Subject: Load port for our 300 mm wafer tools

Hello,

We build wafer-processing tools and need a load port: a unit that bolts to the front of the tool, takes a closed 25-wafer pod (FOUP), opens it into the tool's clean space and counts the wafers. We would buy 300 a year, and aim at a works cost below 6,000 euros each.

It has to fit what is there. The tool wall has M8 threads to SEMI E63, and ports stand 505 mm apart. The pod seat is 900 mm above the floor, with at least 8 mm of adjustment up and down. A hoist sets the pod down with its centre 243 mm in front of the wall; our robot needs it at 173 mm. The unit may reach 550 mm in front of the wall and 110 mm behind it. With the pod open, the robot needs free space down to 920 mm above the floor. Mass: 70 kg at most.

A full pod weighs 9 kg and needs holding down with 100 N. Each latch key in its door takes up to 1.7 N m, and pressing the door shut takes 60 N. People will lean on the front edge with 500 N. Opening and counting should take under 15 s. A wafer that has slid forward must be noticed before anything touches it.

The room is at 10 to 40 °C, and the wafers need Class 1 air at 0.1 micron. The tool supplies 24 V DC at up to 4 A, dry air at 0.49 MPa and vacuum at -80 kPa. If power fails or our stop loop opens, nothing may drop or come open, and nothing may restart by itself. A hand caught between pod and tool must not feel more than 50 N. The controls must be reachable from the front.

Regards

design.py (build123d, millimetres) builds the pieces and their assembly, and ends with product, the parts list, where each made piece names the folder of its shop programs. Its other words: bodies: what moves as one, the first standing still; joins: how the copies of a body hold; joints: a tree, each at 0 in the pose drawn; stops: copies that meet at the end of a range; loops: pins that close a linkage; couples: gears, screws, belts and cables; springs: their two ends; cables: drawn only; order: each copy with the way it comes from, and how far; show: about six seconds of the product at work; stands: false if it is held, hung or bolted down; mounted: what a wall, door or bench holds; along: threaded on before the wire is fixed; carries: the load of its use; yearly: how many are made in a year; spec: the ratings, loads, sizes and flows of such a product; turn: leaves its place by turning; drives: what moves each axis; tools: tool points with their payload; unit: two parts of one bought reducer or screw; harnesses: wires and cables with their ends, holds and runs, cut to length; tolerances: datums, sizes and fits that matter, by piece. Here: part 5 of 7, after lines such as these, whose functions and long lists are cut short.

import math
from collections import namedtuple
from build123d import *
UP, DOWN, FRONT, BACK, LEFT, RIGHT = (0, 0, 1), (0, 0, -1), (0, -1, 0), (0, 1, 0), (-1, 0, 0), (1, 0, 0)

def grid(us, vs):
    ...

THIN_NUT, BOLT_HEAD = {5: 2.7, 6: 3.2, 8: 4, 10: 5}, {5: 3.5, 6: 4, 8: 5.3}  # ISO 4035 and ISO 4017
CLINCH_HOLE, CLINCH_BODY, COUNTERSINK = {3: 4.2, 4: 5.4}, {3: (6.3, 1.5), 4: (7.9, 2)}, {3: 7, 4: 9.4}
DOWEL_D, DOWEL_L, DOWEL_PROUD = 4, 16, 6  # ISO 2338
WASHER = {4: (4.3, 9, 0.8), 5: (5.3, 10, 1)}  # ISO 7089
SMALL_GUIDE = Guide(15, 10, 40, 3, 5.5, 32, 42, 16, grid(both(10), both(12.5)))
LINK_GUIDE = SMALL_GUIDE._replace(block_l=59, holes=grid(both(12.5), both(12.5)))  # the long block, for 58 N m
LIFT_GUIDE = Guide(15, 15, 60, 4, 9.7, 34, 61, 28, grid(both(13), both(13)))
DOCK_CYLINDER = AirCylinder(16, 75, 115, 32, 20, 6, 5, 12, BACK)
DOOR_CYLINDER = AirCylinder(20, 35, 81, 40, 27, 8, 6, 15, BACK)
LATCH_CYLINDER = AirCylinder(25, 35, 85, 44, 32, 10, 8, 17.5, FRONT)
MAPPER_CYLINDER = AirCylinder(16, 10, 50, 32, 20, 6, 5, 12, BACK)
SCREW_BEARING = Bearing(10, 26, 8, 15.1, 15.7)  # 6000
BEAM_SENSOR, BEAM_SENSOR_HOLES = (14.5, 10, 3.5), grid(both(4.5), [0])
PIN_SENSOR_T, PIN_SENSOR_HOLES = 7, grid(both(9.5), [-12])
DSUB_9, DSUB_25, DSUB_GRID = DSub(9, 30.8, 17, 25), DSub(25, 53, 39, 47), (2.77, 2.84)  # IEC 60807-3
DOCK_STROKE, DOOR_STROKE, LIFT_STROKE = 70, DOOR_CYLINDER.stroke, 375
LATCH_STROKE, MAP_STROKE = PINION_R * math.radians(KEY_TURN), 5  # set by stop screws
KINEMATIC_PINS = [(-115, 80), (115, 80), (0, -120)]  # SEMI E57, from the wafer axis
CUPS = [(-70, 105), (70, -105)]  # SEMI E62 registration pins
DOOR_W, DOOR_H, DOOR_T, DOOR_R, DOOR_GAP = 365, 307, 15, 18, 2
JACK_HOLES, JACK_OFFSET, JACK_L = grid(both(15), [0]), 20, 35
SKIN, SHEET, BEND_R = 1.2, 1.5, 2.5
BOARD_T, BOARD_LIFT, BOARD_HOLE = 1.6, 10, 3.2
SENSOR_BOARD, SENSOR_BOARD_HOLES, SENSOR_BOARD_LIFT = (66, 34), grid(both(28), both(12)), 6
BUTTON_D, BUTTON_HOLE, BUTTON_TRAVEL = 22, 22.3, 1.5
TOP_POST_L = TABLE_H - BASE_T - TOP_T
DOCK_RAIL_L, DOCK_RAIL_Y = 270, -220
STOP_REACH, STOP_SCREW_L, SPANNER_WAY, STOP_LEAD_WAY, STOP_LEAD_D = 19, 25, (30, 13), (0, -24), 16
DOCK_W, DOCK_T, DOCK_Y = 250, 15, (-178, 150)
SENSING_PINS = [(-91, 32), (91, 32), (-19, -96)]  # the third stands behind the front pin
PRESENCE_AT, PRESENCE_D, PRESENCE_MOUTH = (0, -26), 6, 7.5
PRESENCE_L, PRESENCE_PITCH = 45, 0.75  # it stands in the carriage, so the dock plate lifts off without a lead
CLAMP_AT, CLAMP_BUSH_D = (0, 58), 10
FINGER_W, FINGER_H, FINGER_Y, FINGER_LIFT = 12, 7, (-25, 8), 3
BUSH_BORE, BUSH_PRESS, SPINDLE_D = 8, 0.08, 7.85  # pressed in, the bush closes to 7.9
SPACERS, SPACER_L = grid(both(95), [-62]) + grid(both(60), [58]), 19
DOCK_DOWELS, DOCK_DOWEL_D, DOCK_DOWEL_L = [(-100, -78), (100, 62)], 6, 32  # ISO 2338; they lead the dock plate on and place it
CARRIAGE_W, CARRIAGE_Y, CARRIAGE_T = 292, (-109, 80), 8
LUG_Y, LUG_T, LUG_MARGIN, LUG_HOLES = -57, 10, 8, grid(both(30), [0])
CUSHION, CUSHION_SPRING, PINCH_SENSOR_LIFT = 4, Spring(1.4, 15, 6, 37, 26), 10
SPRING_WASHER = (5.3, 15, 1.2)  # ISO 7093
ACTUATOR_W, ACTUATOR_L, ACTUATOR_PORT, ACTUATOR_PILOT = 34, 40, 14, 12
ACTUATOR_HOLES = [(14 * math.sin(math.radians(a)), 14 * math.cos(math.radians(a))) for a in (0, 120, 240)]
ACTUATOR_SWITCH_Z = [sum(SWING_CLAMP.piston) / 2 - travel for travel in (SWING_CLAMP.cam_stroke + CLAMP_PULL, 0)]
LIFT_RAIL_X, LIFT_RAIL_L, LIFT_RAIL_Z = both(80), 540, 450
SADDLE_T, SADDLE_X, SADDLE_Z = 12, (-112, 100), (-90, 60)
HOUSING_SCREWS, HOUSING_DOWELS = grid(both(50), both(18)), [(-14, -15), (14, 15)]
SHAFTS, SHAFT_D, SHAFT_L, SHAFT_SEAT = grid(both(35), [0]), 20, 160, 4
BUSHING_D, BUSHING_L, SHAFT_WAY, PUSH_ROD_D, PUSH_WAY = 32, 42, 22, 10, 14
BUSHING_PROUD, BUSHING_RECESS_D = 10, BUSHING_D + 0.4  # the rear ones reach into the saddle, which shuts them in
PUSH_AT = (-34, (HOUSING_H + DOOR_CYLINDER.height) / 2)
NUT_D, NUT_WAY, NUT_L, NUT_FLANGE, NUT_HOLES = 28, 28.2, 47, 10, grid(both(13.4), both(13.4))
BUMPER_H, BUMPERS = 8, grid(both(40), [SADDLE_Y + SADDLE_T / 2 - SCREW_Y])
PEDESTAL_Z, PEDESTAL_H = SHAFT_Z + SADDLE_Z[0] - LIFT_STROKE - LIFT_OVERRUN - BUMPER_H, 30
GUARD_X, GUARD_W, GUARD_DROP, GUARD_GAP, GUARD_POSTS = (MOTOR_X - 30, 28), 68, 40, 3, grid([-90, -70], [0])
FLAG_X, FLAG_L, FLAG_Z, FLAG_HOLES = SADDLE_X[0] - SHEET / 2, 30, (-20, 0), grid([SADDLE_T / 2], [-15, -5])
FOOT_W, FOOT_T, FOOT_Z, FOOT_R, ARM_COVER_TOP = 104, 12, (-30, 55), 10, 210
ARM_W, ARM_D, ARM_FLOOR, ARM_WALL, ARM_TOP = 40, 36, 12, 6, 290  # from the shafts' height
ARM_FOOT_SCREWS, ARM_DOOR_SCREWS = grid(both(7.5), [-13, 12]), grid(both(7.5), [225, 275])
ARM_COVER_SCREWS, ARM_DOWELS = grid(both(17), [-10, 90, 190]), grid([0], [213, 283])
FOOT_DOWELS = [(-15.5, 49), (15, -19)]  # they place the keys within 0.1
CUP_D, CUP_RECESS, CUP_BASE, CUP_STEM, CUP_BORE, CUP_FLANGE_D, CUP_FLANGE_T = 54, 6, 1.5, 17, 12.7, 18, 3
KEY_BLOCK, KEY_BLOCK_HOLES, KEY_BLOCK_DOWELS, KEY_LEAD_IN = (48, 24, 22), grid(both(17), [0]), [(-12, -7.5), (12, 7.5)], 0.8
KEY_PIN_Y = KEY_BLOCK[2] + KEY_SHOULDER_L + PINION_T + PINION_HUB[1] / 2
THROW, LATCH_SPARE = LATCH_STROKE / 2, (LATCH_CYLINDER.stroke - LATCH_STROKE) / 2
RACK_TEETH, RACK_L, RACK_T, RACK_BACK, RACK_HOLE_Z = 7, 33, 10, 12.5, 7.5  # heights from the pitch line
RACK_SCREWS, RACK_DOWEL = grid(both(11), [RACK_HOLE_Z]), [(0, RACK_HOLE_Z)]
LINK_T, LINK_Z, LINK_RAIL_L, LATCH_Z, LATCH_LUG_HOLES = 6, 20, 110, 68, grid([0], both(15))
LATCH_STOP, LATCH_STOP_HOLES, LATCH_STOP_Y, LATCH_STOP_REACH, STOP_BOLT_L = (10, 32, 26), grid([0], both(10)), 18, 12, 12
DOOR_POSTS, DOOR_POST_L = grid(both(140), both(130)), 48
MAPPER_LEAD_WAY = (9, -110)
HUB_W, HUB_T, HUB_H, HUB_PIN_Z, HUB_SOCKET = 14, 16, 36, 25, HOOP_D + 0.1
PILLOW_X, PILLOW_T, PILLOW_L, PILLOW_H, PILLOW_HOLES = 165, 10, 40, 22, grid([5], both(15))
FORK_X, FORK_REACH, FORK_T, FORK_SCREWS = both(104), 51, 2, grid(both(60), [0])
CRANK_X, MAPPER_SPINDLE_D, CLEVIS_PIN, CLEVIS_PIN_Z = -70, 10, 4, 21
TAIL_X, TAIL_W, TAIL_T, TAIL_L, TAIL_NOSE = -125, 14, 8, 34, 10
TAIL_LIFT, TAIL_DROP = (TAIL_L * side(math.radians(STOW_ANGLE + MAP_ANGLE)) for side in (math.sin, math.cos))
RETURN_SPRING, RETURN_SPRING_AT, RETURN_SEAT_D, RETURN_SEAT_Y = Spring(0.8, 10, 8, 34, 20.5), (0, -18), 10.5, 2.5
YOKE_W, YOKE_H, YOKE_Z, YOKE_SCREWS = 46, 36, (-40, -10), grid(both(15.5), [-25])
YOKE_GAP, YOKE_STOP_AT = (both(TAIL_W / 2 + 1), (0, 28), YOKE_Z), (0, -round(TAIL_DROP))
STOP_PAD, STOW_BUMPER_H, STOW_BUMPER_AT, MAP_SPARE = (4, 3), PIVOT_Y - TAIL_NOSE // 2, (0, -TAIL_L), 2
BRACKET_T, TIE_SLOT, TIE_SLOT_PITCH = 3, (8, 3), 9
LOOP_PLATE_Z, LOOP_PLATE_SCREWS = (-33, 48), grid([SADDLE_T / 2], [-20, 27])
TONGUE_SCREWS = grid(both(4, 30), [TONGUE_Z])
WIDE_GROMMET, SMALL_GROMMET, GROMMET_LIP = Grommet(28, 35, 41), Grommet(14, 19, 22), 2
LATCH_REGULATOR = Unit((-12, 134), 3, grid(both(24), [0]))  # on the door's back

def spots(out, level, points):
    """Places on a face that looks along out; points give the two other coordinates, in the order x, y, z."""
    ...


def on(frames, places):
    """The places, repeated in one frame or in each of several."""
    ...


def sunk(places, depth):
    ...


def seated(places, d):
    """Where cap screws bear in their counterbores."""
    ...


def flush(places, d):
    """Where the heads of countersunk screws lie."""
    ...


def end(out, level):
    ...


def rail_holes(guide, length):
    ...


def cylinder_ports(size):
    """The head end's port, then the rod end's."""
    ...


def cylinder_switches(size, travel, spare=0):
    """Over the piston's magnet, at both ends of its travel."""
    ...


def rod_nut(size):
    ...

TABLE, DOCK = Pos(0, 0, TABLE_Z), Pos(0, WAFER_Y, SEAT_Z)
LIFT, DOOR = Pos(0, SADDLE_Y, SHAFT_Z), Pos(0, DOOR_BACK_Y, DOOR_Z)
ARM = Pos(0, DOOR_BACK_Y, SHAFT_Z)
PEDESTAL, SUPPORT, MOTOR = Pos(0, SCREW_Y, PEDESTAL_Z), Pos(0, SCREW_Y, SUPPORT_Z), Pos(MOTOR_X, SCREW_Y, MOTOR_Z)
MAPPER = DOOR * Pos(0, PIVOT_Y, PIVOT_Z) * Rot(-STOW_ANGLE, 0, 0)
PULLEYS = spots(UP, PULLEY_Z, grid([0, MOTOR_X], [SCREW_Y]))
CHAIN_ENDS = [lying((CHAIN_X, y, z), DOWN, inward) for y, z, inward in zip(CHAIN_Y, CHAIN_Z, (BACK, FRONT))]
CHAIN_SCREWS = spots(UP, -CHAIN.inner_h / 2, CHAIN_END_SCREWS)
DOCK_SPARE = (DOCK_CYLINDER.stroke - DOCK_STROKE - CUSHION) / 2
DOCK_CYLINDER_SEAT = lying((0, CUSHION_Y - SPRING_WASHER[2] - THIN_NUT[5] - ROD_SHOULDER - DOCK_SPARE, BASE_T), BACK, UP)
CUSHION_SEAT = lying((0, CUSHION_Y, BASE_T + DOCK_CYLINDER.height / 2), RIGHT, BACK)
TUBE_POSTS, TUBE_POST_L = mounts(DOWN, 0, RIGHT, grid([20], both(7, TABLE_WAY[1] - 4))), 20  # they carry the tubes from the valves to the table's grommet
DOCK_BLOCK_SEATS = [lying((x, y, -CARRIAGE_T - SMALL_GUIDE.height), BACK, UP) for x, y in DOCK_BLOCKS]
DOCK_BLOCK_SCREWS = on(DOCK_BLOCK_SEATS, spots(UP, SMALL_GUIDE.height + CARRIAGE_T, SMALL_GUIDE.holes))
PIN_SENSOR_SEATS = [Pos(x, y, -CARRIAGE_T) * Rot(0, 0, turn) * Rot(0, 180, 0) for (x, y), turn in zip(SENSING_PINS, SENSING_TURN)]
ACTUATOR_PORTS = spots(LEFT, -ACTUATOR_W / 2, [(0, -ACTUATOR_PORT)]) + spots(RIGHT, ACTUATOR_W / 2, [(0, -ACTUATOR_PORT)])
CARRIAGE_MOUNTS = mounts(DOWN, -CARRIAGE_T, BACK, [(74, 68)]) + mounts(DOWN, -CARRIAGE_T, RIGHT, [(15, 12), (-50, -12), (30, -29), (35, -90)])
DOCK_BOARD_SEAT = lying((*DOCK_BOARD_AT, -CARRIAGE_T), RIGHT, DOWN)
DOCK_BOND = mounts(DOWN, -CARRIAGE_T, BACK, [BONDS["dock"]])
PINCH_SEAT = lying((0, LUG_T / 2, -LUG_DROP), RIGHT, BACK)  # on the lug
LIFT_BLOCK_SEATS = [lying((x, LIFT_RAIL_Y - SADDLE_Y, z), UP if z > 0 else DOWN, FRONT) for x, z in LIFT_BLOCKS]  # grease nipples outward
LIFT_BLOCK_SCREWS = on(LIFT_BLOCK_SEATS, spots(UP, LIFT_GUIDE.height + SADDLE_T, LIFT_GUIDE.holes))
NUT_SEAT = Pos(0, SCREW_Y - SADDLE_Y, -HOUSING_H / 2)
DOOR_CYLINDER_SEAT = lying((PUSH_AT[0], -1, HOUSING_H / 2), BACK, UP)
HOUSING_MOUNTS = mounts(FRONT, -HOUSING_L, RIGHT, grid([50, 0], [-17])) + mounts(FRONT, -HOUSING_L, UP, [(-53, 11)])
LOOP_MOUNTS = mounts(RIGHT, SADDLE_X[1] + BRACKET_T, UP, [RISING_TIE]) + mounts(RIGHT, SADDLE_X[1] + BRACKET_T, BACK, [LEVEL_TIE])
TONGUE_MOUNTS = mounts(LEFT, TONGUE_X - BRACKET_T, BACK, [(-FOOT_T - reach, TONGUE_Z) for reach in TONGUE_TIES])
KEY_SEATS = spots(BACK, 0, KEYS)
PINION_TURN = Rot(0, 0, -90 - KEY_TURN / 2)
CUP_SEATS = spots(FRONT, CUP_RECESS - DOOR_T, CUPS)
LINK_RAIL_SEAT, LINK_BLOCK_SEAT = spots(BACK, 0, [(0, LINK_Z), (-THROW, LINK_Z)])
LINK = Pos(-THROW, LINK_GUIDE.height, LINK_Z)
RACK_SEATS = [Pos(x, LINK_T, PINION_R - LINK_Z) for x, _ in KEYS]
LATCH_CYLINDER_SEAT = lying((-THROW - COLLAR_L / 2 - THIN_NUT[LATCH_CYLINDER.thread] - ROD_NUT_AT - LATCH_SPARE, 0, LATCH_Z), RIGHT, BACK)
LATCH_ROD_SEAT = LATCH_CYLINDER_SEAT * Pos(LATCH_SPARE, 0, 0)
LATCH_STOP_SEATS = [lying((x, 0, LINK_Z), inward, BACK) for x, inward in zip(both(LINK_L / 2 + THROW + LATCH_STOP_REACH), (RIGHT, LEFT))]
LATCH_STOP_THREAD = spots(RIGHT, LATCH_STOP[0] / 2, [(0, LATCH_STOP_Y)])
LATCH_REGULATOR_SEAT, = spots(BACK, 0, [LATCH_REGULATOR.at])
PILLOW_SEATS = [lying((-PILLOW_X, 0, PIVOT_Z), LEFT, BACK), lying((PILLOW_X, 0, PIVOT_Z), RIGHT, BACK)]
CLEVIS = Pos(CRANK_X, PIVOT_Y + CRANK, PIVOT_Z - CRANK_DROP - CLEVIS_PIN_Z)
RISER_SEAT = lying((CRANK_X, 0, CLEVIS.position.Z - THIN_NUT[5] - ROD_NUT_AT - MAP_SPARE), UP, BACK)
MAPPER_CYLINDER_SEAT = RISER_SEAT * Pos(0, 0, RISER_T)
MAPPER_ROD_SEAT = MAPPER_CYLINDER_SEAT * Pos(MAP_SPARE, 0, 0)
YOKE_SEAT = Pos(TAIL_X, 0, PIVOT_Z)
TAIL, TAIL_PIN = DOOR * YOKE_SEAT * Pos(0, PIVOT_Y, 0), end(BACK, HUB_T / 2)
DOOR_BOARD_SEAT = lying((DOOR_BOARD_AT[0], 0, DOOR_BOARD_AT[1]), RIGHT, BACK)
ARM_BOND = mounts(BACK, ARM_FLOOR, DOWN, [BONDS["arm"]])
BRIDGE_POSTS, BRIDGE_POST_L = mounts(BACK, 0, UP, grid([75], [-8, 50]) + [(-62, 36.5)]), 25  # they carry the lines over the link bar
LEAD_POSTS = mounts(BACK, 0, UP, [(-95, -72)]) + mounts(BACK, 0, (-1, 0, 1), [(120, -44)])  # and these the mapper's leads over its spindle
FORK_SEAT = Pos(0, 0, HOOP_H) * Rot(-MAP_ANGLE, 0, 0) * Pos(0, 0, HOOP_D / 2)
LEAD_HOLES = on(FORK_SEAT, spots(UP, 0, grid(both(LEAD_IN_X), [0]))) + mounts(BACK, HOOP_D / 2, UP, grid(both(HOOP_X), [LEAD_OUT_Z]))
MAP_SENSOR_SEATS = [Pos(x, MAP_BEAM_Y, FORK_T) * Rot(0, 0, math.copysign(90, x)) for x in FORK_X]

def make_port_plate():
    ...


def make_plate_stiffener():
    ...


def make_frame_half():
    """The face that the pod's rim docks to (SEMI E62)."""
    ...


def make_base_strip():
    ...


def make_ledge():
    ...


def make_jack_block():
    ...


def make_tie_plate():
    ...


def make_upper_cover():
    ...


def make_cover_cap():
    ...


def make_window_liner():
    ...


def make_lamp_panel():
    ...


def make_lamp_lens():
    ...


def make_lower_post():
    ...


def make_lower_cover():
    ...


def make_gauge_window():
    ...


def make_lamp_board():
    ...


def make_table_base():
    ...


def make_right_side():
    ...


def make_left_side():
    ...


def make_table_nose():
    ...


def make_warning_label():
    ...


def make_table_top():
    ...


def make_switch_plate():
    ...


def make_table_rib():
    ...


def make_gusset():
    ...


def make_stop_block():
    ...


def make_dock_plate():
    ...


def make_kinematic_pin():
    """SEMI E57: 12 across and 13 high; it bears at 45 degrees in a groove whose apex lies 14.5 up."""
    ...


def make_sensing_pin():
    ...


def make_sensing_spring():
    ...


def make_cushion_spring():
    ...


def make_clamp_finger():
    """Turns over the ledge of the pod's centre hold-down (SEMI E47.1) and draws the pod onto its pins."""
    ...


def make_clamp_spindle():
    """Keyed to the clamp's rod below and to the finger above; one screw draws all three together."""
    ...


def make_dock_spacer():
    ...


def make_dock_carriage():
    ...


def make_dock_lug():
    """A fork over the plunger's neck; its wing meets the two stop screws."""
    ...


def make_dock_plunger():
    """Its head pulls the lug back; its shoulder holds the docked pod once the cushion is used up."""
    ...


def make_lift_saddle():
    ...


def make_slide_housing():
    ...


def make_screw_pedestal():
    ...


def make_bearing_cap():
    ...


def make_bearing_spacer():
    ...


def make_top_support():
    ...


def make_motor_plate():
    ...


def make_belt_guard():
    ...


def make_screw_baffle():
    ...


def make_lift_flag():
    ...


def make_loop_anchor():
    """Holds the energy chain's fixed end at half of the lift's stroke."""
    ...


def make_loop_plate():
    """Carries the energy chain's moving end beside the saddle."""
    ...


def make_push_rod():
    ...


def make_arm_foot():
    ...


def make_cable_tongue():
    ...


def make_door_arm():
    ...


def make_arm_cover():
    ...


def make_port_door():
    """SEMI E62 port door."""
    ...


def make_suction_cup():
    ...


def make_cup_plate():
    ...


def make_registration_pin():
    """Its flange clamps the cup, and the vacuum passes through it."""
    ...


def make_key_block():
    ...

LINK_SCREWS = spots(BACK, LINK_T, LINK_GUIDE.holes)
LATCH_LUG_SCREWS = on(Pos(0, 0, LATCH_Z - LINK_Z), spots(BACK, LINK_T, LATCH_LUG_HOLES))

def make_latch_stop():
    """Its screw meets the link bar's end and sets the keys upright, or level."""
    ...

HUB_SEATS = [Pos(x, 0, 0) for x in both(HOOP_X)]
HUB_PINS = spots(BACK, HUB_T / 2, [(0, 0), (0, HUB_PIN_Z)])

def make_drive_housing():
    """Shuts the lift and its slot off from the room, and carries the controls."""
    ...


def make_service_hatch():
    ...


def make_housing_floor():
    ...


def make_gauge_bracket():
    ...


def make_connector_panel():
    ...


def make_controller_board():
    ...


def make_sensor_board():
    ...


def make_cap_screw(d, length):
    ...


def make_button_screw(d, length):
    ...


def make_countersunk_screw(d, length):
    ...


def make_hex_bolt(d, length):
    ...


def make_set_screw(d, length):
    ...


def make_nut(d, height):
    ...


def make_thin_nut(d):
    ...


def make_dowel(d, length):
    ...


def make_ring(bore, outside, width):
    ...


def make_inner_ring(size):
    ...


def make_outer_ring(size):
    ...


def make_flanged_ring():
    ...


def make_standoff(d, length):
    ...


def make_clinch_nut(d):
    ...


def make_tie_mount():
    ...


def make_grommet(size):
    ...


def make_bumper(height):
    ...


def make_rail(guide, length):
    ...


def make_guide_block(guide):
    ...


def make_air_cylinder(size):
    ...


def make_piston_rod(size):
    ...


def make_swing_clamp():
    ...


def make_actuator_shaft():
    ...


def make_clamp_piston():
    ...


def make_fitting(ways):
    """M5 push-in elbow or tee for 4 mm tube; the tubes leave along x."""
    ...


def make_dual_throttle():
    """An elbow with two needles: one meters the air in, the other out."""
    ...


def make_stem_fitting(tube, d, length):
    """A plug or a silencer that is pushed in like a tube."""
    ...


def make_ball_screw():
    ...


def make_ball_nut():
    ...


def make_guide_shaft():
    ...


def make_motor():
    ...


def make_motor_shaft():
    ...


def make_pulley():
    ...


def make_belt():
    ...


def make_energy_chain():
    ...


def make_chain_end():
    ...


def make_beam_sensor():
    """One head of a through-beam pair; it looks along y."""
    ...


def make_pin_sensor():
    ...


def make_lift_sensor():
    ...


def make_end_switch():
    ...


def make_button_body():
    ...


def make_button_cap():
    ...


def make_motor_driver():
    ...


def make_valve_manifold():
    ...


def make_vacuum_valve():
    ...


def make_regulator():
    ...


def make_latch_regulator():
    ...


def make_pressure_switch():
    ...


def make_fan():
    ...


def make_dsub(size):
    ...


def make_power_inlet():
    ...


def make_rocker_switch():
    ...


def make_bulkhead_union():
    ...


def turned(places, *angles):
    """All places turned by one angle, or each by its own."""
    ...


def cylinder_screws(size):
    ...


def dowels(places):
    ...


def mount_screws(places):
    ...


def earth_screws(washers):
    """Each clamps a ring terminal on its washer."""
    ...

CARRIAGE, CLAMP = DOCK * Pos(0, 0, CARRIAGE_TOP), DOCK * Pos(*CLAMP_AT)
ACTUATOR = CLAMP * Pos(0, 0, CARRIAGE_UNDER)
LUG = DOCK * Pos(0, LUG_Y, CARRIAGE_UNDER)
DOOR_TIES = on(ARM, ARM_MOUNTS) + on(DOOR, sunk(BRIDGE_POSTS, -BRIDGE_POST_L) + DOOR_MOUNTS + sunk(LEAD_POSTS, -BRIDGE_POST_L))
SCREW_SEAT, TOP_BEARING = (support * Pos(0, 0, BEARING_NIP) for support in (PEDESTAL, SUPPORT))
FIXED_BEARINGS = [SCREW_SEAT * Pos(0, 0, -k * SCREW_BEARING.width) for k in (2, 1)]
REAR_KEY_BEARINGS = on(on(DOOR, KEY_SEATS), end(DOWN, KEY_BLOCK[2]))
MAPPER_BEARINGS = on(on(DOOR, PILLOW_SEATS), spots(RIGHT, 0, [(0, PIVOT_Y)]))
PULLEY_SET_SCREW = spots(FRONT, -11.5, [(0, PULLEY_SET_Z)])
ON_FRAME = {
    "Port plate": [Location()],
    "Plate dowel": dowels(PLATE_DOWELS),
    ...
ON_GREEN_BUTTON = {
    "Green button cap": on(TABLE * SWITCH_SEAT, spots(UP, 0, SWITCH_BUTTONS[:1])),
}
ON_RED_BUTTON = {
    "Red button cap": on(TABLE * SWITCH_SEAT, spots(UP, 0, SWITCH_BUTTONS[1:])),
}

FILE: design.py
ON_DOCK = {
    "Dock plate": [DOCK],
    "Kinematic pin": on(DOCK, spots(UP, 0, KINEMATIC_PINS)),
    "Kinematic pin screw": on(DOCK, seated(spots(DOWN, -DOCK_T, KINEMATIC_PINS), 4)),
    "Presence sensor": on(DOCK, spots(DOWN, -0.5, [PRESENCE_AT])),
    "Sensor nut": on(CARRIAGE, spots(UP, 0, [PRESENCE_AT])),
    "Clamp bush": on(DOCK, spots(DOWN, 0, [CLAMP_AT])),
    "Dock spacer": on(CARRIAGE, spots(UP, 0, SPACERS)),
    "Dock dowel": on(CARRIAGE, spots(UP, -CARRIAGE_T, DOCK_DOWELS)),
    "Dock plate screw": on(CARRIAGE, spots(DOWN, -CARRIAGE_T, SPACERS)),
    "Dock carriage": [CARRIAGE],
    "Dock mount": on(CARRIAGE, CARRIAGE_MOUNTS),
    "Dock mount screw": on(CARRIAGE, mount_screws(CARRIAGE_MOUNTS)),
    "Dock earth washer": on(CARRIAGE, DOCK_BOND),
    "Dock earth screw": earth_screws(on(CARRIAGE, DOCK_BOND)),
    "Dock board standoff": on(CARRIAGE * DOCK_BOARD_SEAT, spots(UP, 0, SENSOR_BOARD_HOLES)),
    "Dock board": [CARRIAGE * DOCK_BOARD_SEAT * Pos(0, 0, SENSOR_BOARD_LIFT)],
    "Dock board screw": on(CARRIAGE * DOCK_BOARD_SEAT, spots(UP, SENSOR_BOARD_LIFT + BOARD_T, SENSOR_BOARD_HOLES)),
    "Dock block": on(CARRIAGE, DOCK_BLOCK_SEATS),
    "Dock block screw": on(CARRIAGE, DOCK_BLOCK_SCREWS),
    "Dock lug": [LUG],
    "Dock lug screw": on(CARRIAGE * Pos(0, LUG_Y), seated(spots(UP, 0, LUG_HOLES), 4)),
    "Pinch standoff": on(LUG * PINCH_SEAT, spots(UP, 0, PIN_SENSOR_HOLES)),
    "Pinch sensor": [LUG * PINCH_SEAT * Pos(0, 0, PINCH_SENSOR_LIFT)],
    "Pinch sensor screw": on(LUG * PINCH_SEAT, spots(UP, PINCH_SENSOR_LIFT + PIN_SENSOR_T, PIN_SENSOR_HOLES)),
    "Pin sensor": on(CARRIAGE, PIN_SENSOR_SEATS),
    "Pin sensor screw": on(on(CARRIAGE, PIN_SENSOR_SEATS), spots(UP, PIN_SENSOR_T, PIN_SENSOR_HOLES)),
    "Sensing spring": on(CARRIAGE, spots(UP, 0, SENSING_PINS)),
    "Clamp actuator": [ACTUATOR],
    "Clamp switch": on(ACTUATOR, spots(FRONT, -ACTUATOR_W / 2, grid([0], ACTUATOR_SWITCH_Z))),
    "Clamp actuator screw": on(ACTUATOR, seated(spots(UP, CARRIAGE_T, ACTUATOR_HOLES), 3)),
    "Clamp throttle": turned(on(ACTUATOR, ACTUATOR_PORTS), 180),
}
ON_DOCK_ROD = {
    "Dock cylinder rod": [TABLE * DOCK_CYLINDER_SEAT * Pos(DOCK_SPARE, 0, 0)],
    "Rod nut": on(TABLE * CUSHION_SEAT, end(DOWN, -SPRING_WASHER[2])),
    "Cushion washer": on(TABLE * CUSHION_SEAT, end(DOWN, 0)),
    "Cushion spring": [TABLE * CUSHION_SEAT],
    "Dock plunger": [TABLE * CUSHION_SEAT],
}
ON_CLAMP = {
    "Clamp actuator shaft": [ACTUATOR],
    "Clamp spindle": [CLAMP],
    "Clamp finger": [CLAMP * Pos(0, 0, FINGER_LIFT)],
    "Finger screw": on(CLAMP, seated(end(UP, FINGER_LIFT + FINGER_H), 3)),
}
ON_CLAMP_PISTON = {
    "Clamp piston": [ACTUATOR],
}
ON_SENSING = {
    "Sensing pin": on(DOCK, spots(UP, 0, SENSING_PINS)),
}
ON_SCREW = {
    "Ball screw": [SCREW_SEAT],
    "Fixed bearing inner": FIXED_BEARINGS,
    "Top bearing inner": [TOP_BEARING],
    "Bearing spacer": on(SCREW_SEAT, end(UP, -PEDESTAL_H)),
    "Bearing nut": on(SCREW_SEAT, end(DOWN, -PEDESTAL_H)),
    "Screw pulley": PULLEYS[:1],
    "Screw pulley set screw": on(PULLEYS[0], PULLEY_SET_SCREW),
}
ON_MOTOR = {
    "Lift motor shaft": [MOTOR],
    "Motor pulley": PULLEYS[1:],
    "Motor pulley set screw": on(PULLEYS[1], PULLEY_SET_SCREW),
}
ON_LIFT = {
    "Lift saddle": [LIFT],
    "Saddle dowel": on(LIFT, dowels(spots(FRONT, 0, HOUSING_DOWELS))),
    "Lift block": on(LIFT, LIFT_BLOCK_SEATS),
    "Lift block screw": on(LIFT, seated(LIFT_BLOCK_SCREWS, 4)),
    "Slide housing": [LIFT],
    "Slide housing screw": on(LIFT, seated(spots(BACK, SADDLE_T, HOUSING_SCREWS), 5)),
    "Ball bushing": on(LIFT, spots(FRONT, BUSHING_PROUD - BUSHING_L, SHAFTS) + spots(FRONT, BUSHING_PROUD, SHAFTS)),
    "Ball nut": [LIFT * NUT_SEAT],
    "Ball nut screw": on(LIFT * NUT_SEAT, spots(DOWN, -NUT_FLANGE, NUT_HOLES)),
    "Lift flag": [LIFT * Pos(SADDLE_X[0], 0, 0)],
    "Flag screw": on(LIFT, spots(LEFT, SADDLE_X[0] - SHEET, FLAG_HOLES)),
    "Loop plate": [LIFT],
    "Loop plate screw": on(LIFT, spots(RIGHT, SADDLE_X[1] + BRACKET_T, LOOP_PLATE_SCREWS)),
    "Loop mount": on(LIFT, LOOP_MOUNTS),
    "Loop mount screw": on(LIFT, mount_screws(LOOP_MOUNTS)),
    "Moving chain end": CHAIN_ENDS[1:],
    "Moving end screw": on(CHAIN_ENDS[1], flush(CHAIN_SCREWS, 3)),
    "Slide mount": on(LIFT, HOUSING_MOUNTS),
    "Slide mount screw": on(LIFT, mount_screws(HOUSING_MOUNTS)),
    "Door cylinder": [LIFT * DOOR_CYLINDER_SEAT],
    "Door switch": on(LIFT * DOOR_CYLINDER_SEAT, cylinder_switches(DOOR_CYLINDER, DOOR_STROKE)),
    "Door cylinder screw": on(LIFT * DOOR_CYLINDER_SEAT, cylinder_screws(DOOR_CYLINDER)),
    "Door throttle": turned(on(LIFT * DOOR_CYLINDER_SEAT, cylinder_ports(DOOR_CYLINDER)), 90, 135),
}
ON_DOOR = {
    "Door cylinder rod": [LIFT * DOOR_CYLINDER_SEAT],
    "Push rod nut": on(LIFT * DOOR_CYLINDER_SEAT, rod_nut(DOOR_CYLINDER)),
    "Push rod": on(ARM, spots(FRONT, -FOOT_T, [PUSH_AT])),
    "Push rod screw": on(ARM, spots(BACK, 0, [PUSH_AT])),
    "Guide shaft": on(ARM, spots(FRONT, SHAFT_SEAT - FOOT_T, SHAFTS)),
    "Shaft screw": on(ARM, spots(BACK, 0, SHAFTS)),
    "Arm foot": [ARM],
    "Foot dowel": on(ARM, dowels(spots(BACK, 0, FOOT_DOWELS))),
    "Cable tongue": [ARM],
    "Tongue screw": on(ARM, spots(FRONT, -FOOT_T - BRACKET_T, TONGUE_SCREWS)),
    "Tongue mount": on(ARM, TONGUE_MOUNTS),
    "Tongue mount screw": on(ARM, mount_screws(TONGUE_MOUNTS)),
    "Door arm": [ARM],
    "Arm dowel": on(ARM, dowels(spots(FRONT, 0, ARM_DOWELS))),
    "Arm foot screw": on(ARM, spots(BACK, ARM_FLOOR, ARM_FOOT_SCREWS)),
    "Arm door screw": on(ARM, spots(BACK, ARM_FLOOR, ARM_DOOR_SCREWS)),
    "Arm cover": [ARM * Pos(0, ARM_D, 0)],
    "Arm cover screw": on(ARM, spots(BACK, ARM_D + SHEET, ARM_COVER_SCREWS)),
    "Port door": [DOOR],
    "Suction cup": on(DOOR, CUP_SEATS),
    "Cup plate": on(DOOR, CUP_SEATS),
    "Registration pin": on(DOOR, CUP_SEATS),
    "Registration nut": on(DOOR, spots(BACK, 0, CUPS)),
    "Vacuum elbow": turned(on(DOOR * CUP_SEATS[0], end(DOWN, -CUP_STEM)), -30),
    "Vacuum tee": on(DOOR * CUP_SEATS[1], end(DOWN, -CUP_STEM)),
    "Key block": on(DOOR, KEY_SEATS),
    "Key block dowel": on(on(DOOR, KEY_SEATS), dowels(spots(DOWN, 0, KEY_BLOCK_DOWELS))),
    "Key block screw": on(on(DOOR, KEY_SEATS), seated(spots(UP, KEY_BLOCK[2], KEY_BLOCK_HOLES), 4)),
    "Front key bearing outer": on(DOOR, KEY_SEATS),
    "Rear key bearing outer": REAR_KEY_BEARINGS,
    "Link rail": [DOOR * LINK_RAIL_SEAT],
    "Link rail screw": on(DOOR * LINK_RAIL_SEAT, spots(UP, LINK_GUIDE.seat, rail_holes(LINK_GUIDE, LINK_RAIL_L))),
    "Latch cylinder": [DOOR * LATCH_CYLINDER_SEAT],
    "Latch switch": on(DOOR * LATCH_CYLINDER_SEAT, cylinder_switches(LATCH_CYLINDER, LATCH_STROKE, LATCH_SPARE)),
    "Latch cylinder screw": on(DOOR * LATCH_CYLINDER_SEAT, cylinder_screws(LATCH_CYLINDER)),
    "Latch throttle": turned(on(DOOR * LATCH_CYLINDER_SEAT, cylinder_ports(LATCH_CYLINDER)), 25, 0),
    "Latch regulator": [DOOR * LATCH_REGULATOR_SEAT],
    "Latch regulator screw": on(DOOR * LATCH_REGULATOR_SEAT, spots(UP, LATCH_REGULATOR.foot, LATCH_REGULATOR.holes)),
    "Latch stop": on(DOOR, LATCH_STOP_SEATS),
    "Latch stop screw": on(on(DOOR, LATCH_STOP_SEATS), seated(spots(UP, LATCH_STOP[2], LATCH_STOP_HOLES), 3)),
    "Latch stop bolt": on(on(DOOR, LATCH_STOP_SEATS), spots(RIGHT, LATCH_STOP_REACH - BOLT_HEAD[5], [(0, LATCH_STOP_Y)])),
    "Latch stop nut": on(on(DOOR, LATCH_STOP_SEATS), LATCH_STOP_THREAD),
    "Pillow block": on(DOOR, PILLOW_SEATS),
    "Pillow screw": on(on(DOOR, PILLOW_SEATS), spots(UP, PILLOW_H, PILLOW_HOLES)),
    "Mapper bearing outer": MAPPER_BEARINGS,
    "Cylinder riser": [DOOR * RISER_SEAT],
    "Mapper cylinder": [DOOR * MAPPER_CYLINDER_SEAT],
    "Mapper switch": on(DOOR * MAPPER_CYLINDER_SEAT, cylinder_switches(MAPPER_CYLINDER, MAP_STROKE, MAP_SPARE)),
    "Mapper cylinder screw": on(DOOR * MAPPER_CYLINDER_SEAT, cylinder_screws(MAPPER_CYLINDER)),
    "Mapper throttle": on(DOOR * MAPPER_CYLINDER_SEAT, cylinder_ports(MAPPER_CYLINDER)[:1]),
    "Mapper breather": on(DOOR * MAPPER_CYLINDER_SEAT, cylinder_ports(MAPPER_CYLINDER)[1:]),
    "Stop yoke": [DOOR * YOKE_SEAT],
    "Yoke screw": on(DOOR * YOKE_SEAT, seated(spots(BACK, YOKE_H, YOKE_SCREWS), 4)),
    "Mapper stop bolt": on(TAIL, spots(BACK, TAIL_LIFT + TAIL_NOSE / 2 + STOP_PAD[1] + STOP_BOLT_L, [YOKE_STOP_AT])),
    "Mapper stop pad": on(TAIL, spots(BACK, TAIL_LIFT + TAIL_NOSE / 2, [YOKE_STOP_AT])),
    "Mapper bumper": on(DOOR * YOKE_SEAT, spots(BACK, 0, [STOW_BUMPER_AT])),
    "Mapper stop nut": on(DOOR * YOKE_SEAT, spots(BACK, YOKE_H, [YOKE_STOP_AT])),
    "Return spring": on(TAIL, spots(BACK, RETURN_SEAT_Y, [RETURN_SPRING_AT])),
    "Bridge standoff": on(DOOR, BRIDGE_POSTS + LEAD_POSTS),
    "Door mount": DOOR_TIES,
    "Door mount screw": mount_screws(DOOR_TIES),
    "Door earth washer": on(ARM, ARM_BOND),
    "Door earth screw": earth_screws(on(ARM, ARM_BOND)),
    "Door board standoff": on(DOOR * DOOR_BOARD_SEAT, spots(UP, 0, SENSOR_BOARD_HOLES)),
    "Door board": [DOOR * DOOR_BOARD_SEAT * Pos(0, 0, SENSOR_BOARD_LIFT)],
    "Door board screw": on(DOOR * DOOR_BOARD_SEAT, spots(UP, SENSOR_BOARD_LIFT + BOARD_T, SENSOR_BOARD_HOLES)),
    "Door standoff": on(DOOR, spots(BACK, 0, DOOR_POSTS)),
    "Cover gasket": [DOOR],
    "Cover grommet": on(DOOR, spots(LEFT, -DOOR_W / 2, [MAPPER_LEAD_WAY]) + spots(RIGHT, DOOR_W / 2, [MAPPER_LEAD_WAY])),
    "Door cover": [DOOR],
    "Door cover screw": on(DOOR, spots(BACK, DOOR_POST_L + SHEET, DOOR_POSTS)),
}
ON_LINK = {
    "Link bar": [DOOR * LINK],
    "Link block": [DOOR * LINK_BLOCK_SEAT],
    "Link screw": on(DOOR * LINK, LINK_SCREWS),
    "Link pin": on(on(DOOR * LINK, RACK_SEATS), spots(BACK, -LINK_T, RACK_DOWEL)),
    "Link rack": on(DOOR * LINK, RACK_SEATS),
    "Rack screw": on(on(DOOR * LINK, RACK_SEATS), spots(BACK, RACK_T, RACK_SCREWS)),
    "Latch lug": [DOOR * LINK * Pos(0, 0, LATCH_Z - LINK_Z)],
    "Latch lug screw": on(DOOR * LINK, LATCH_LUG_SCREWS),
    "Latch cylinder rod": [DOOR * LATCH_ROD_SEAT],
    "Collar nut": on(DOOR * LATCH_ROD_SEAT, rod_nut(LATCH_CYLINDER)),
    "Latch collar": on(DOOR, spots(RIGHT, -THROW, [(LATCH_CYLINDER.height / 2, LATCH_Z)])),
}
ON_KEYS = {
    "Latch key": on(DOOR, KEY_SEATS),
    "Front key bearing inner": on(DOOR, KEY_SEATS),
    "Rear key bearing inner": REAR_KEY_BEARINGS,
    "Key pinion": on(on(DOOR, KEY_SEATS), [Pos(0, 0, KEY_BLOCK[2]) * PINION_TURN]),
    "Key pin": on(on(DOOR, KEY_SEATS), on(PINION_TURN, spots(BACK, -8, [(0, KEY_PIN_Y)]))),
}
ON_MAPPER_ROD = {
    "Mapper cylinder rod": [DOOR * MAPPER_ROD_SEAT],
    "Clevis nut": on(DOOR * MAPPER_ROD_SEAT, rod_nut(MAPPER_CYLINDER)),
    "Clevis": [DOOR * CLEVIS],
    "Clevis pin": on(DOOR * CLEVIS, spots(RIGHT, -8, [(0, CLEVIS_PIN_Z)])),
}
ON_MAPPER = {
    "Mapper spindle": [MAPPER],
    "Mapper bearing inner": MAPPER_BEARINGS,
    "Mapper lever": [MAPPER * Pos(CRANK_X, 0, 0)],
    "Mapper lever pin": [MAPPER * Pos(CRANK_X, 0, -HUB_T / 2)],
    "Stop lever": [TAIL],
    "Stop lever pin": on(TAIL, sunk(TAIL_PIN, HUB_T)),
    "Mapper hub": on(MAPPER, HUB_SEATS),
    "Hub pin": on(on(MAPPER, HUB_SEATS), sunk(HUB_PINS, HUB_T)),
    "Mapper hoop": [MAPPER],
    "Fork boss": on(MAPPER * FORK_SEAT, spots(UP, 0, FORK_SCREWS)),
    "Lead grommet": on(MAPPER, LEAD_HOLES),
    "Mapper fork": [MAPPER * FORK_SEAT],
    "Fork screw": on(MAPPER * FORK_SEAT, spots(UP, FORK_T, FORK_SCREWS)),
    "Mapping sensor": on(MAPPER * FORK_SEAT, MAP_SENSOR_SEATS),
    "Mapping sensor screw": on(on(MAPPER * FORK_SEAT, MAP_SENSOR_SEATS), spots(UP, BEAM_SENSOR[2], BEAM_SENSOR_HOLES)),
}
PLACES = ON_FRAME | ON_GREEN_BUTTON | ON_RED_BUTTON | ON_DOCK | ON_DOCK_ROD | ON_CLAMP | ON_CLAMP_PISTON | ON_SENSING | ON_SCREW | ON_MOTOR | ON_LIFT | ON_DOOR | ON_LINK | ON_KEYS | ON_MAPPER_ROD | ON_MAPPER


def placed(name, piece):
    return [place * piece for place in PLACES[name]]


if __name__ == "__main__":
    assembly = Compound(children=[
        *placed("Port plate", make_port_plate()),  # Port plate
        *placed("Plate dowel", make_dowel(DOWEL_D, DOWEL_L)),  # Plate dowel
        *placed("Plate stiffener", make_plate_stiffener()),  # Plate stiffener
        *placed("Stiffener screw", make_cap_screw(4, 16)),  # Stiffener screw
        *placed("Plate mount", make_tie_mount()),  # Plate mount
        *placed("Plate mount screw", make_button_screw(3, 8)),  # Plate mount screw
        *placed("Earth washer", make_ring(*WASHER[4])),  # Earth washer
        *placed("Earth screw", make_cap_screw(4, 8)),  # Earth screw
        *placed("Frame half", make_frame_half()),  # Frame half
        *placed("Frame screw", make_countersunk_screw(4, 12)),  # Frame screw
        *placed("Protrusion sensor", make_beam_sensor()),  # Protrusion sensor
        *placed("Protrusion sensor screw", make_cap_screw(2, 8)),  # Protrusion sensor screw
        *placed("Base strip", make_base_strip()),  # Base strip
        *placed("Ledge", make_ledge()),  # Ledge
        *placed("Jack block", make_jack_block()),  # Jack block
        *placed("Jack block screw", make_cap_screw(5, 35)),  # Jack block screw
        *placed("Jack screw", make_hex_bolt(8, JACK_L)),  # Jack screw
        *placed("Jack nut", make_thin_nut(8)),  # Jack nut
        *placed("Tie plate", make_tie_plate()),  # Tie plate
        *placed("Tie washer", make_ring(*WASHER[5])),  # Tie washer
        *placed("Tie screw", make_cap_screw(5, 16)),  # Tie screw
        *placed("Lower post", make_lower_post()),  # Lower post
        *placed("Upper cover", make_upper_cover()),  # Upper cover
        *placed("Cover cap", make_cover_cap()),  # Cover cap
        *placed("Window liner", make_window_liner()),  # Window liner
        *placed("Upper cover screw", make_button_screw(4, 10)),  # Upper cover screw
        *placed("Lamp panel", make_lamp_panel()),  # Lamp panel
        *placed("Green lens", make_lamp_lens()),  # Green lens
        *placed("Yellow lens", make_lamp_lens()),  # Yellow lens
        *placed("Red lens", make_lamp_lens()),  # Red lens
        *placed("Lamp board standoff", make_standoff(3, BOARD_LIFT)),  # Lamp board standoff
        *placed("Lamp board", make_lamp_board()),  # Lamp board
        *placed("Lamp board screw", make_button_screw(3, 6)),  # Lamp board screw
        *placed("Lower cover", make_lower_cover()),  # Lower cover
        *placed("Gauge window", make_gauge_window()),  # Gauge window
        *placed("Lower cover screw", make_button_screw(6, 10)),  # Lower cover screw
        *placed("Table base", make_table_base()),  # Table base
        *placed("Rib dowel", make_dowel(DOWEL_D, DOWEL_L)),  # Rib dowel
        *placed("Table mount", make_tie_mount()),  # Table mount
        *placed("Table mount screw", make_button_screw(3, 8)),  # Table mount screw
        *placed("Table earth washer", make_ring(*WASHER[4])),  # Table earth washer
        *placed("Table earth screw", make_cap_screw(4, 8)),  # Table earth screw
        *placed("Table grommet", make_grommet(WIDE_GROMMET)),  # Table grommet
        *placed("Tube standoff", make_standoff(3, TUBE_POST_L)),  # Tube standoff
        *placed("Tube mount", make_tie_mount()),  # Tube mount
        *placed("Tube mount screw", make_button_screw(3, 8)),  # Tube mount screw
        *placed("Left side", make_left_side()),  # Left side
        *placed("Right side", make_right_side()),  # Right side
        *placed("Side screw", make_cap_screw(4, 16)),  # Side screw
        *placed("Table rib", make_table_rib()),  # Table rib
        *placed("Rib screw", make_cap_screw(5, 16)),  # Rib screw
        *placed("Gusset", make_gusset()),  # Gusset
        *placed("Gusset screw", make_cap_screw(5, 16)),  # Gusset screw
        *placed("Table bolt", make_cap_screw(5, 16)),  # Table bolt
        *placed("Table nose", make_table_nose()),  # Table nose
        *placed("Nose screw", make_button_screw(3, 8)),  # Nose screw
        *placed("Warning label", make_warning_label()),  # Warning label
        *placed("Table top", make_table_top()),  # Table top
        *placed("Top standoff", make_standoff(4, TOP_POST_L)),  # Top standoff
        *placed("Top screw", make_cap_screw(4, 12)),  # Top screw
        *placed("Switch plate", make_switch_plate()),  # Switch plate
        *placed("Switch plate screw", make_countersunk_screw(3, 10)),  # Switch plate screw
        *placed("Button body", make_button_body()),  # Button body

        *placed("Button nut", make_nut(BUTTON_D, 3)),  # Button nut
        *placed("Dock rail", make_rail(SMALL_GUIDE, DOCK_RAIL_L)),  # Dock rail
        *placed("Dock rail screw", make_cap_screw(3, 12)),  # Dock rail screw
        *placed("Dock cylinder", make_air_cylinder(DOCK_CYLINDER)),  # Dock cylinder
        *placed("Dock switch", make_end_switch()),  # Dock switch
        *placed("Dock cylinder screw", make_cap_screw(4, 30)),  # Dock cylinder screw
        *placed("Dock throttle", make_dual_throttle()),  # Dock throttle
        *placed("Stop block", make_stop_block()),  # Stop block
        *placed("Stop block screw", make_cap_screw(4, 25)),  # Stop block screw
        *placed("Stop screw", make_hex_bolt(6, STOP_SCREW_L)),  # Stop screw
        *placed("Stop switch", make_hex_bolt(6, STOP_SCREW_L)),  # Stop switch
        *placed("Stop nut", make_thin_nut(6)),  # Stop nut
        *placed("Lift rail", make_rail(LIFT_GUIDE, LIFT_RAIL_L)),  # Lift rail
        *placed("Lift rail screw", make_cap_screw(4, 16)),  # Lift rail screw
        *placed("Screw pedestal", make_screw_pedestal()),  # Screw pedestal
        *placed("Fixed bearing outer", make_outer_ring(SCREW_BEARING)),  # Fixed bearing outer
        *placed("Bearing cap", make_bearing_cap()),  # Bearing cap
        *placed("Bearing cap screw", make_cap_screw(4, 12)),  # Bearing cap screw
        *placed("Top support", make_top_support()),  # Top support
        *placed("Top bearing outer", make_outer_ring(SCREW_BEARING)),  # Top bearing outer
        *placed("Support bolt", make_cap_screw(5, 16)),  # Support bolt
        *placed("Lower bumper", make_bumper(BUMPER_H)),  # Lower bumper
        *placed("Upper bumper", make_bumper(BUMPER_H)),  # Upper bumper
        *placed("Screw baffle", make_screw_baffle()),  # Screw baffle
        *placed("Baffle screw", make_button_screw(4, 10)),  # Baffle screw
        *placed("Motor plate", make_motor_plate()),  # Motor plate
        *placed("Motor plate washer", make_ring(*WASHER[4])),  # Motor plate washer
        *placed("Motor plate screw", make_cap_screw(4, 16)),  # Motor plate screw
        *placed("Lift motor", make_motor()),  # Lift motor
        *placed("Motor screw", make_cap_screw(4, 12)),  # Motor screw
        *placed("Belt", make_belt()),  # Belt
        *placed("Guard standoff", make_standoff(4, GUARD_DROP)),  # Guard standoff
        *placed("Belt guard", make_belt_guard()),  # Belt guard
        *placed("Guard screw", make_button_screw(4, 8)),  # Guard screw
        *placed("Lift sensor", make_lift_sensor()),  # Lift sensor
        *placed("Lift sensor screw", make_cap_screw(3, 10)),  # Lift sensor screw
        *placed("Loop anchor", make_loop_anchor()),  # Loop anchor
        *placed("Anchor screw", make_button_screw(4, 10)),  # Anchor screw
        *placed("Energy chain", make_energy_chain()),  # Energy chain
        *placed("Fixed chain end", make_chain_end()),  # Fixed chain end
        *placed("Fixed end screw", make_countersunk_screw(3, 6)),  # Fixed end screw
        *placed("Housing floor", make_housing_floor()),  # Housing floor
        *placed("Floor screw", make_button_screw(4, 8)),  # Floor screw
        *placed("Fan nut", make_clinch_nut(4)),  # Fan nut
        *placed("Fan", make_fan()),  # Fan
        *placed("Fan screw", make_cap_screw(4, 30)),  # Fan screw
        *placed("Drive housing", make_drive_housing()),  # Drive housing
        *placed("Drive housing screw", make_button_screw(4, 8)),  # Drive housing screw
        *placed("Housing nut", make_clinch_nut(4)),  # Housing nut
        *placed("Housing mount nut", make_clinch_nut(3)),  # Housing mount nut
        *placed("Housing mount", make_tie_mount()),  # Housing mount
        *placed("Housing mount screw", make_button_screw(3, 8)),  # Housing mount screw
        *placed("Housing earth washer", make_ring(*WASHER[4])),  # Housing earth washer
        *placed("Housing earth screw", make_cap_screw(4, 8)),  # Housing earth screw
        *placed("Wide grommet", make_grommet(WIDE_GROMMET)),  # Wide grommet
        *placed("Small grommet", make_grommet(SMALL_GROMMET)),  # Small grommet
        *placed("Hatch nut", make_clinch_nut(3)),  # Hatch nut
        *placed("Service hatch", make_service_hatch()),  # Service hatch
        *placed("Hatch screw", make_button_screw(3, 6)),  # Hatch screw
        *placed("Controller standoff", make_ring(3, CLINCH_HOLE[3], BOARD_LIFT)),  # Controller standoff
        *placed("Controller board", make_controller_board()),  # Controller board
        *placed("Controller screw", make_button_screw(3, 6)),  # Controller screw
        *placed("Motor driver", make_motor_driver()),  # Motor driver
        *placed("Valve manifold", make_valve_manifold()),  # Valve manifold
        *placed("Silencer", make_stem_fitting(6, 12, 26)),  # Silencer
        *placed("Port plug", make_stem_fitting(4, 6, 14)),  # Port plug
        *placed("Manifold screw", make_cap_screw(4, 20)),  # Manifold screw
        *placed("Vacuum valve", make_vacuum_valve()),  # Vacuum valve
        *placed("Regulator", make_regulator()),  # Regulator
        *placed("Regulator elbow", make_fitting(1)),  # Regulator elbow
        *placed("Unit screw", make_cap_screw(4, 8)),  # Unit screw
        *placed("Gauge bracket", make_gauge_bracket()),  # Gauge bracket
        *placed("Pressure switch", make_pressure_switch()),  # Pressure switch
        *placed("Vacuum switch", make_pressure_switch()),  # Vacuum switch
        *placed("Gauge screw", make_cap_screw(3, 6)),  # Gauge screw
        *placed("Gauge elbow", make_fitting(1)),  # Gauge elbow
        *placed("Gauge tee", make_fitting(2)),  # Gauge tee
        *placed("Connector panel", make_connector_panel()),  # Connector panel
        *placed("Bracket screw", make_cap_screw(4, 8)),  # Bracket screw
        *placed("Serial socket", make_dsub(DSUB_9)),  # Serial socket
        *placed("Parallel socket", make_dsub(DSUB_25)),  # Parallel socket
        *placed("Jack post", make_standoff(3, 5)),  # Jack post
        *placed("Power inlet", make_power_inlet()),  # Power inlet
        *placed("Inlet screw", make_button_screw(3, 6)),  # Inlet screw
        *placed("Power switch", make_rocker_switch()),  # Power switch
        *placed("Bulkhead union", make_bulkhead_union()),  # Bulkhead union
        *placed("Bulkhead nut", make_nut(14, 4)),  # Bulkhead nut
        *placed("Green button cap", make_button_cap()),  # Green button cap
        *placed("Red button cap", make_button_cap()),  # Red button cap
        *placed("Dock plate", make_dock_plate()),  # Dock plate
        *placed("Kinematic pin", make_kinematic_pin()),  # Kinematic pin
        *placed("Kinematic pin screw", make_cap_screw(4, 12)),  # Kinematic pin screw
        *placed("Presence sensor", make_dowel(PRESENCE_D, PRESENCE_L)),  # Presence sensor
        *placed("Sensor nut", make_nut(6, 2)),  # Sensor nut
        *placed("Clamp bush", make_ring(BUSH_BORE, CLAMP_BUSH_D + BUSH_PRESS, DOCK_T)),  # Clamp bush
        *placed("Dock spacer", make_dock_spacer()),  # Dock spacer
        *placed("Dock dowel", make_dowel(DOCK_DOWEL_D, DOCK_DOWEL_L)),  # Dock dowel
        *placed("Dock plate screw", make_cap_screw(5, 35)),  # Dock plate screw
        *placed("Dock carriage", make_dock_carriage()),  # Dock carriage
        *placed("Dock mount", make_tie_mount()),  # Dock mount
        *placed("Dock mount screw", make_button_screw(3, 8)),  # Dock mount screw
        *placed("Dock earth washer", make_ring(*WASHER[4])),  # Dock earth washer
        *placed("Dock earth screw", make_cap_screw(4, 8)),  # Dock earth screw
        *placed("Dock board standoff", make_standoff(3, SENSOR_BOARD_LIFT)),  # Dock board standoff
        *placed("Dock board", make_sensor_board()),  # Dock board
        *placed("Dock board screw", make_button_screw(3, 6)),  # Dock board screw
        *placed("Dock block", make_guide_block(SMALL_GUIDE)),  # Dock block
        *placed("Dock block screw", make_cap_screw(3, 12)),  # Dock block screw
        *placed("Dock lug", make_dock_lug()),  # Dock lug
        *placed("Dock lug screw", make_cap_screw(4, 12)),  # Dock lug screw
        *placed("Pinch standoff", make_standoff(3, PINCH_SENSOR_LIFT)),  # Pinch standoff
        *placed("Pinch sensor", make_pin_sensor()),  # Pinch sensor
        *placed("Pinch sensor screw", make_cap_screw(3, 12)),  # Pinch sensor screw
        *placed("Pin sensor", make_pin_sensor()),  # Pin sensor
        *placed("Pin sensor screw", make_cap_screw(3, 12)),  # Pin sensor screw
        *placed("Sensing spring", make_sensing_spring()),  # Sensing spring
        *placed("Clamp actuator", make_swing_clamp()),  # Clamp actuator
        *placed("Clamp switch", make_end_switch()),  # Clamp switch
        *placed("Clamp actuator screw", make_cap_screw(3, 10)),  # Clamp actuator screw
        *placed("Clamp throttle", make_fitting(1)),  # Clamp throttle
        *placed("Dock cylinder rod", make_piston_rod(DOCK_CYLINDER)),  # Dock cylinder rod
        *placed("Rod nut", make_thin_nut(5)),  # Rod nut
        *placed("Cushion washer", make_ring(*SPRING_WASHER)),  # Cushion washer
        *placed("Cushion spring", make_cushion_spring()),  # Cushion spring
        *placed("Dock plunger", make_dock_plunger()),  # Dock plunger
        *placed("Clamp actuator shaft", make_actuator_shaft()),  # Clamp actuator shaft
        *placed("Clamp spindle", make_clamp_spindle()),  # Clamp spindle
        *placed("Clamp finger", make_clamp_finger()),  # Clamp finger
        *placed("Finger screw", make_cap_screw(3, 35)),  # Finger screw
        *placed("Clamp piston", make_clamp_piston()),  # Clamp piston
        *placed("Sensing pin", make_sensing_pin()),  # Sensing pin
        *placed("Ball screw", make_ball_screw()),  # Ball screw
        *placed("Fixed bearing inner", make_inner_ring(SCREW_BEARING)),  # Fixed bearing inner
        *placed("Top bearing inner", make_inner_ring(SCREW_BEARING)),  # Top bearing inner
        *placed("Bearing spacer", make_bearing_spacer()),  # Bearing spacer
        *placed("Bearing nut", make_nut(10, 5)),  # Bearing nut
        *placed("Screw pulley", make_pulley()),  # Screw pulley
        *placed("Screw pulley set screw", make_set_screw(4, 8)),  # Screw pulley set screw
        *placed("Lift motor shaft", make_motor_shaft()),  # Lift motor shaft
        *placed("Motor pulley", make_pulley()),  # Motor pulley
        *placed("Motor pulley set screw", make_set_screw(4, 8)),  # Motor pulley set screw
        *placed("Lift saddle", make_lift_saddle()),  # Lift saddle
        *placed("Saddle dowel", make_dowel(DOWEL_D, DOWEL_L)),  # Saddle dowel
        *placed("Lift block", make_guide_block(LIFT_GUIDE)),  # Lift block
        *placed("Lift block screw", make_cap_screw(4, 12)),  # Lift block screw
        *placed("Slide housing", make_slide_housing()),  # Slide housing
        *placed("Slide housing screw", make_cap_screw(5, 16)),  # Slide housing screw
        *placed("Ball bushing", make_ring(SHAFT_D + 0.03, BUSHING_D, BUSHING_L)),  # Ball bushing
        *placed("Ball nut", make_ball_nut()),  # Ball nut
        *placed("Ball nut screw", make_cap_screw(5, 20)),  # Ball nut screw
        *placed("Lift flag", make_lift_flag()),  # Lift flag
        *placed("Flag screw", make_cap_screw(3, 8)),  # Flag screw
        *placed("Loop plate", make_loop_plate()),  # Loop plate
        *placed("Loop plate screw", make_cap_screw(4, 10)),  # Loop plate screw
        *placed("Loop mount", make_tie_mount()),  # Loop mount
        *placed("Loop mount screw", make_button_screw(3, 6)),  # Loop mount screw
        *placed("Moving chain end", make_chain_end()),  # Moving chain end
        *placed("Moving end screw", make_countersunk_screw(3, 6)),  # Moving end screw
        *placed("Slide mount", make_tie_mount()),  # Slide mount
        *placed("Slide mount screw", make_button_screw(3, 8)),  # Slide mount screw
        *placed("Door cylinder", make_air_cylinder(DOOR_CYLINDER)),  # Door cylinder
        *placed("Door switch", make_end_switch()),  # Door switch
        *placed("Door cylinder screw", make_cap_screw(4, 35)),  # Door cylinder screw
        *placed("Door throttle", make_dual_throttle()),  # Door throttle
        *placed("Door cylinder rod", make_piston_rod(DOOR_CYLINDER)),  # Door cylinder rod
        *placed("Push rod nut", make_thin_nut(6)),  # Push rod nut
        *placed("Push rod", make_push_rod()),  # Push rod
        *placed("Push rod screw", make_cap_screw(6, 20)),  # Push rod screw
        *placed("Guide shaft", make_guide_shaft()),  # Guide shaft
        *placed("Shaft screw", make_cap_screw(8, 20)),  # Shaft screw
        *placed("Arm foot", make_arm_foot()),  # Arm foot
        *placed("Foot dowel", make_dowel(DOWEL_D, DOWEL_L)),  # Foot dowel
        *placed("Cable tongue", make_cable_tongue()),  # Cable tongue
        *placed("Tongue screw", make_cap_screw(3, 8)),  # Tongue screw
        *placed("Tongue mount", make_tie_mount()),  # Tongue mount
        *placed("Tongue mount screw", make_button_screw(3, 6)),  # Tongue mount screw
        *placed("Door arm", make_door_arm()),  # Door arm
        *placed("Arm dowel", make_dowel(DOWEL_D, DOWEL_L)),  # Arm dowel
        *placed("Arm foot screw", make_cap_screw(5, 20)),  # Arm foot screw
        *placed("Arm door screw", make_cap_screw(5, 20)),  # Arm door screw
        *placed("Arm cover", make_arm_cover()),  # Arm cover
        *placed("Arm cover screw", make_button_screw(3, 8)),  # Arm cover screw
        *placed("Port door", make_port_door()),  # Port door
        *placed("Suction cup", make_suction_cup()),  # Suction cup
        *placed("Cup plate", make_cup_plate()),  # Cup plate
        *placed("Registration pin", make_registration_pin()),  # Registration pin
        *placed("Registration nut", make_thin_nut(10)),  # Registration nut
        *placed("Vacuum elbow", make_fitting(1)),  # Vacuum elbow
        *placed("Vacuum tee", make_fitting(2)),  # Vacuum tee
        *placed("Key block", make_key_block()),  # Key block
        *placed("Key block dowel", make_dowel(DOWEL_D, DOWEL_L)),  # Key block dowel
        *placed("Key block screw", make_cap_screw(4, 25)),  # Key block screw
        *placed("Front key bearing outer", make_flanged_ring()),  # Front key bearing outer
        *placed("Rear key bearing outer", make_flanged_ring()),  # Rear key bearing outer
        *placed("Link rail", make_rail(LINK_GUIDE, LINK_RAIL_L)),  # Link rail
        *placed("Link rail screw", make_cap_screw(3, 12)),  # Link rail screw
        *placed("Latch cylinder", make_air_cylinder(LATCH_CYLINDER)),  # Latch cylinder
        *placed("Latch switch", make_end_switch()),  # Latch switch
        *placed("Latch cylinder screw", make_cap_screw(4, 40)),  # Latch cylinder screw
        *placed("Latch throttle", make_fitting(1)),  # Latch throttle
        *placed("Latch regulator", make_latch_regulator()),  # Latch regulator
        *placed("Latch regulator screw", make_cap_screw(3, 10)),  # Latch regulator screw
        *placed("Latch stop", make_latch_stop()),  # Latch stop
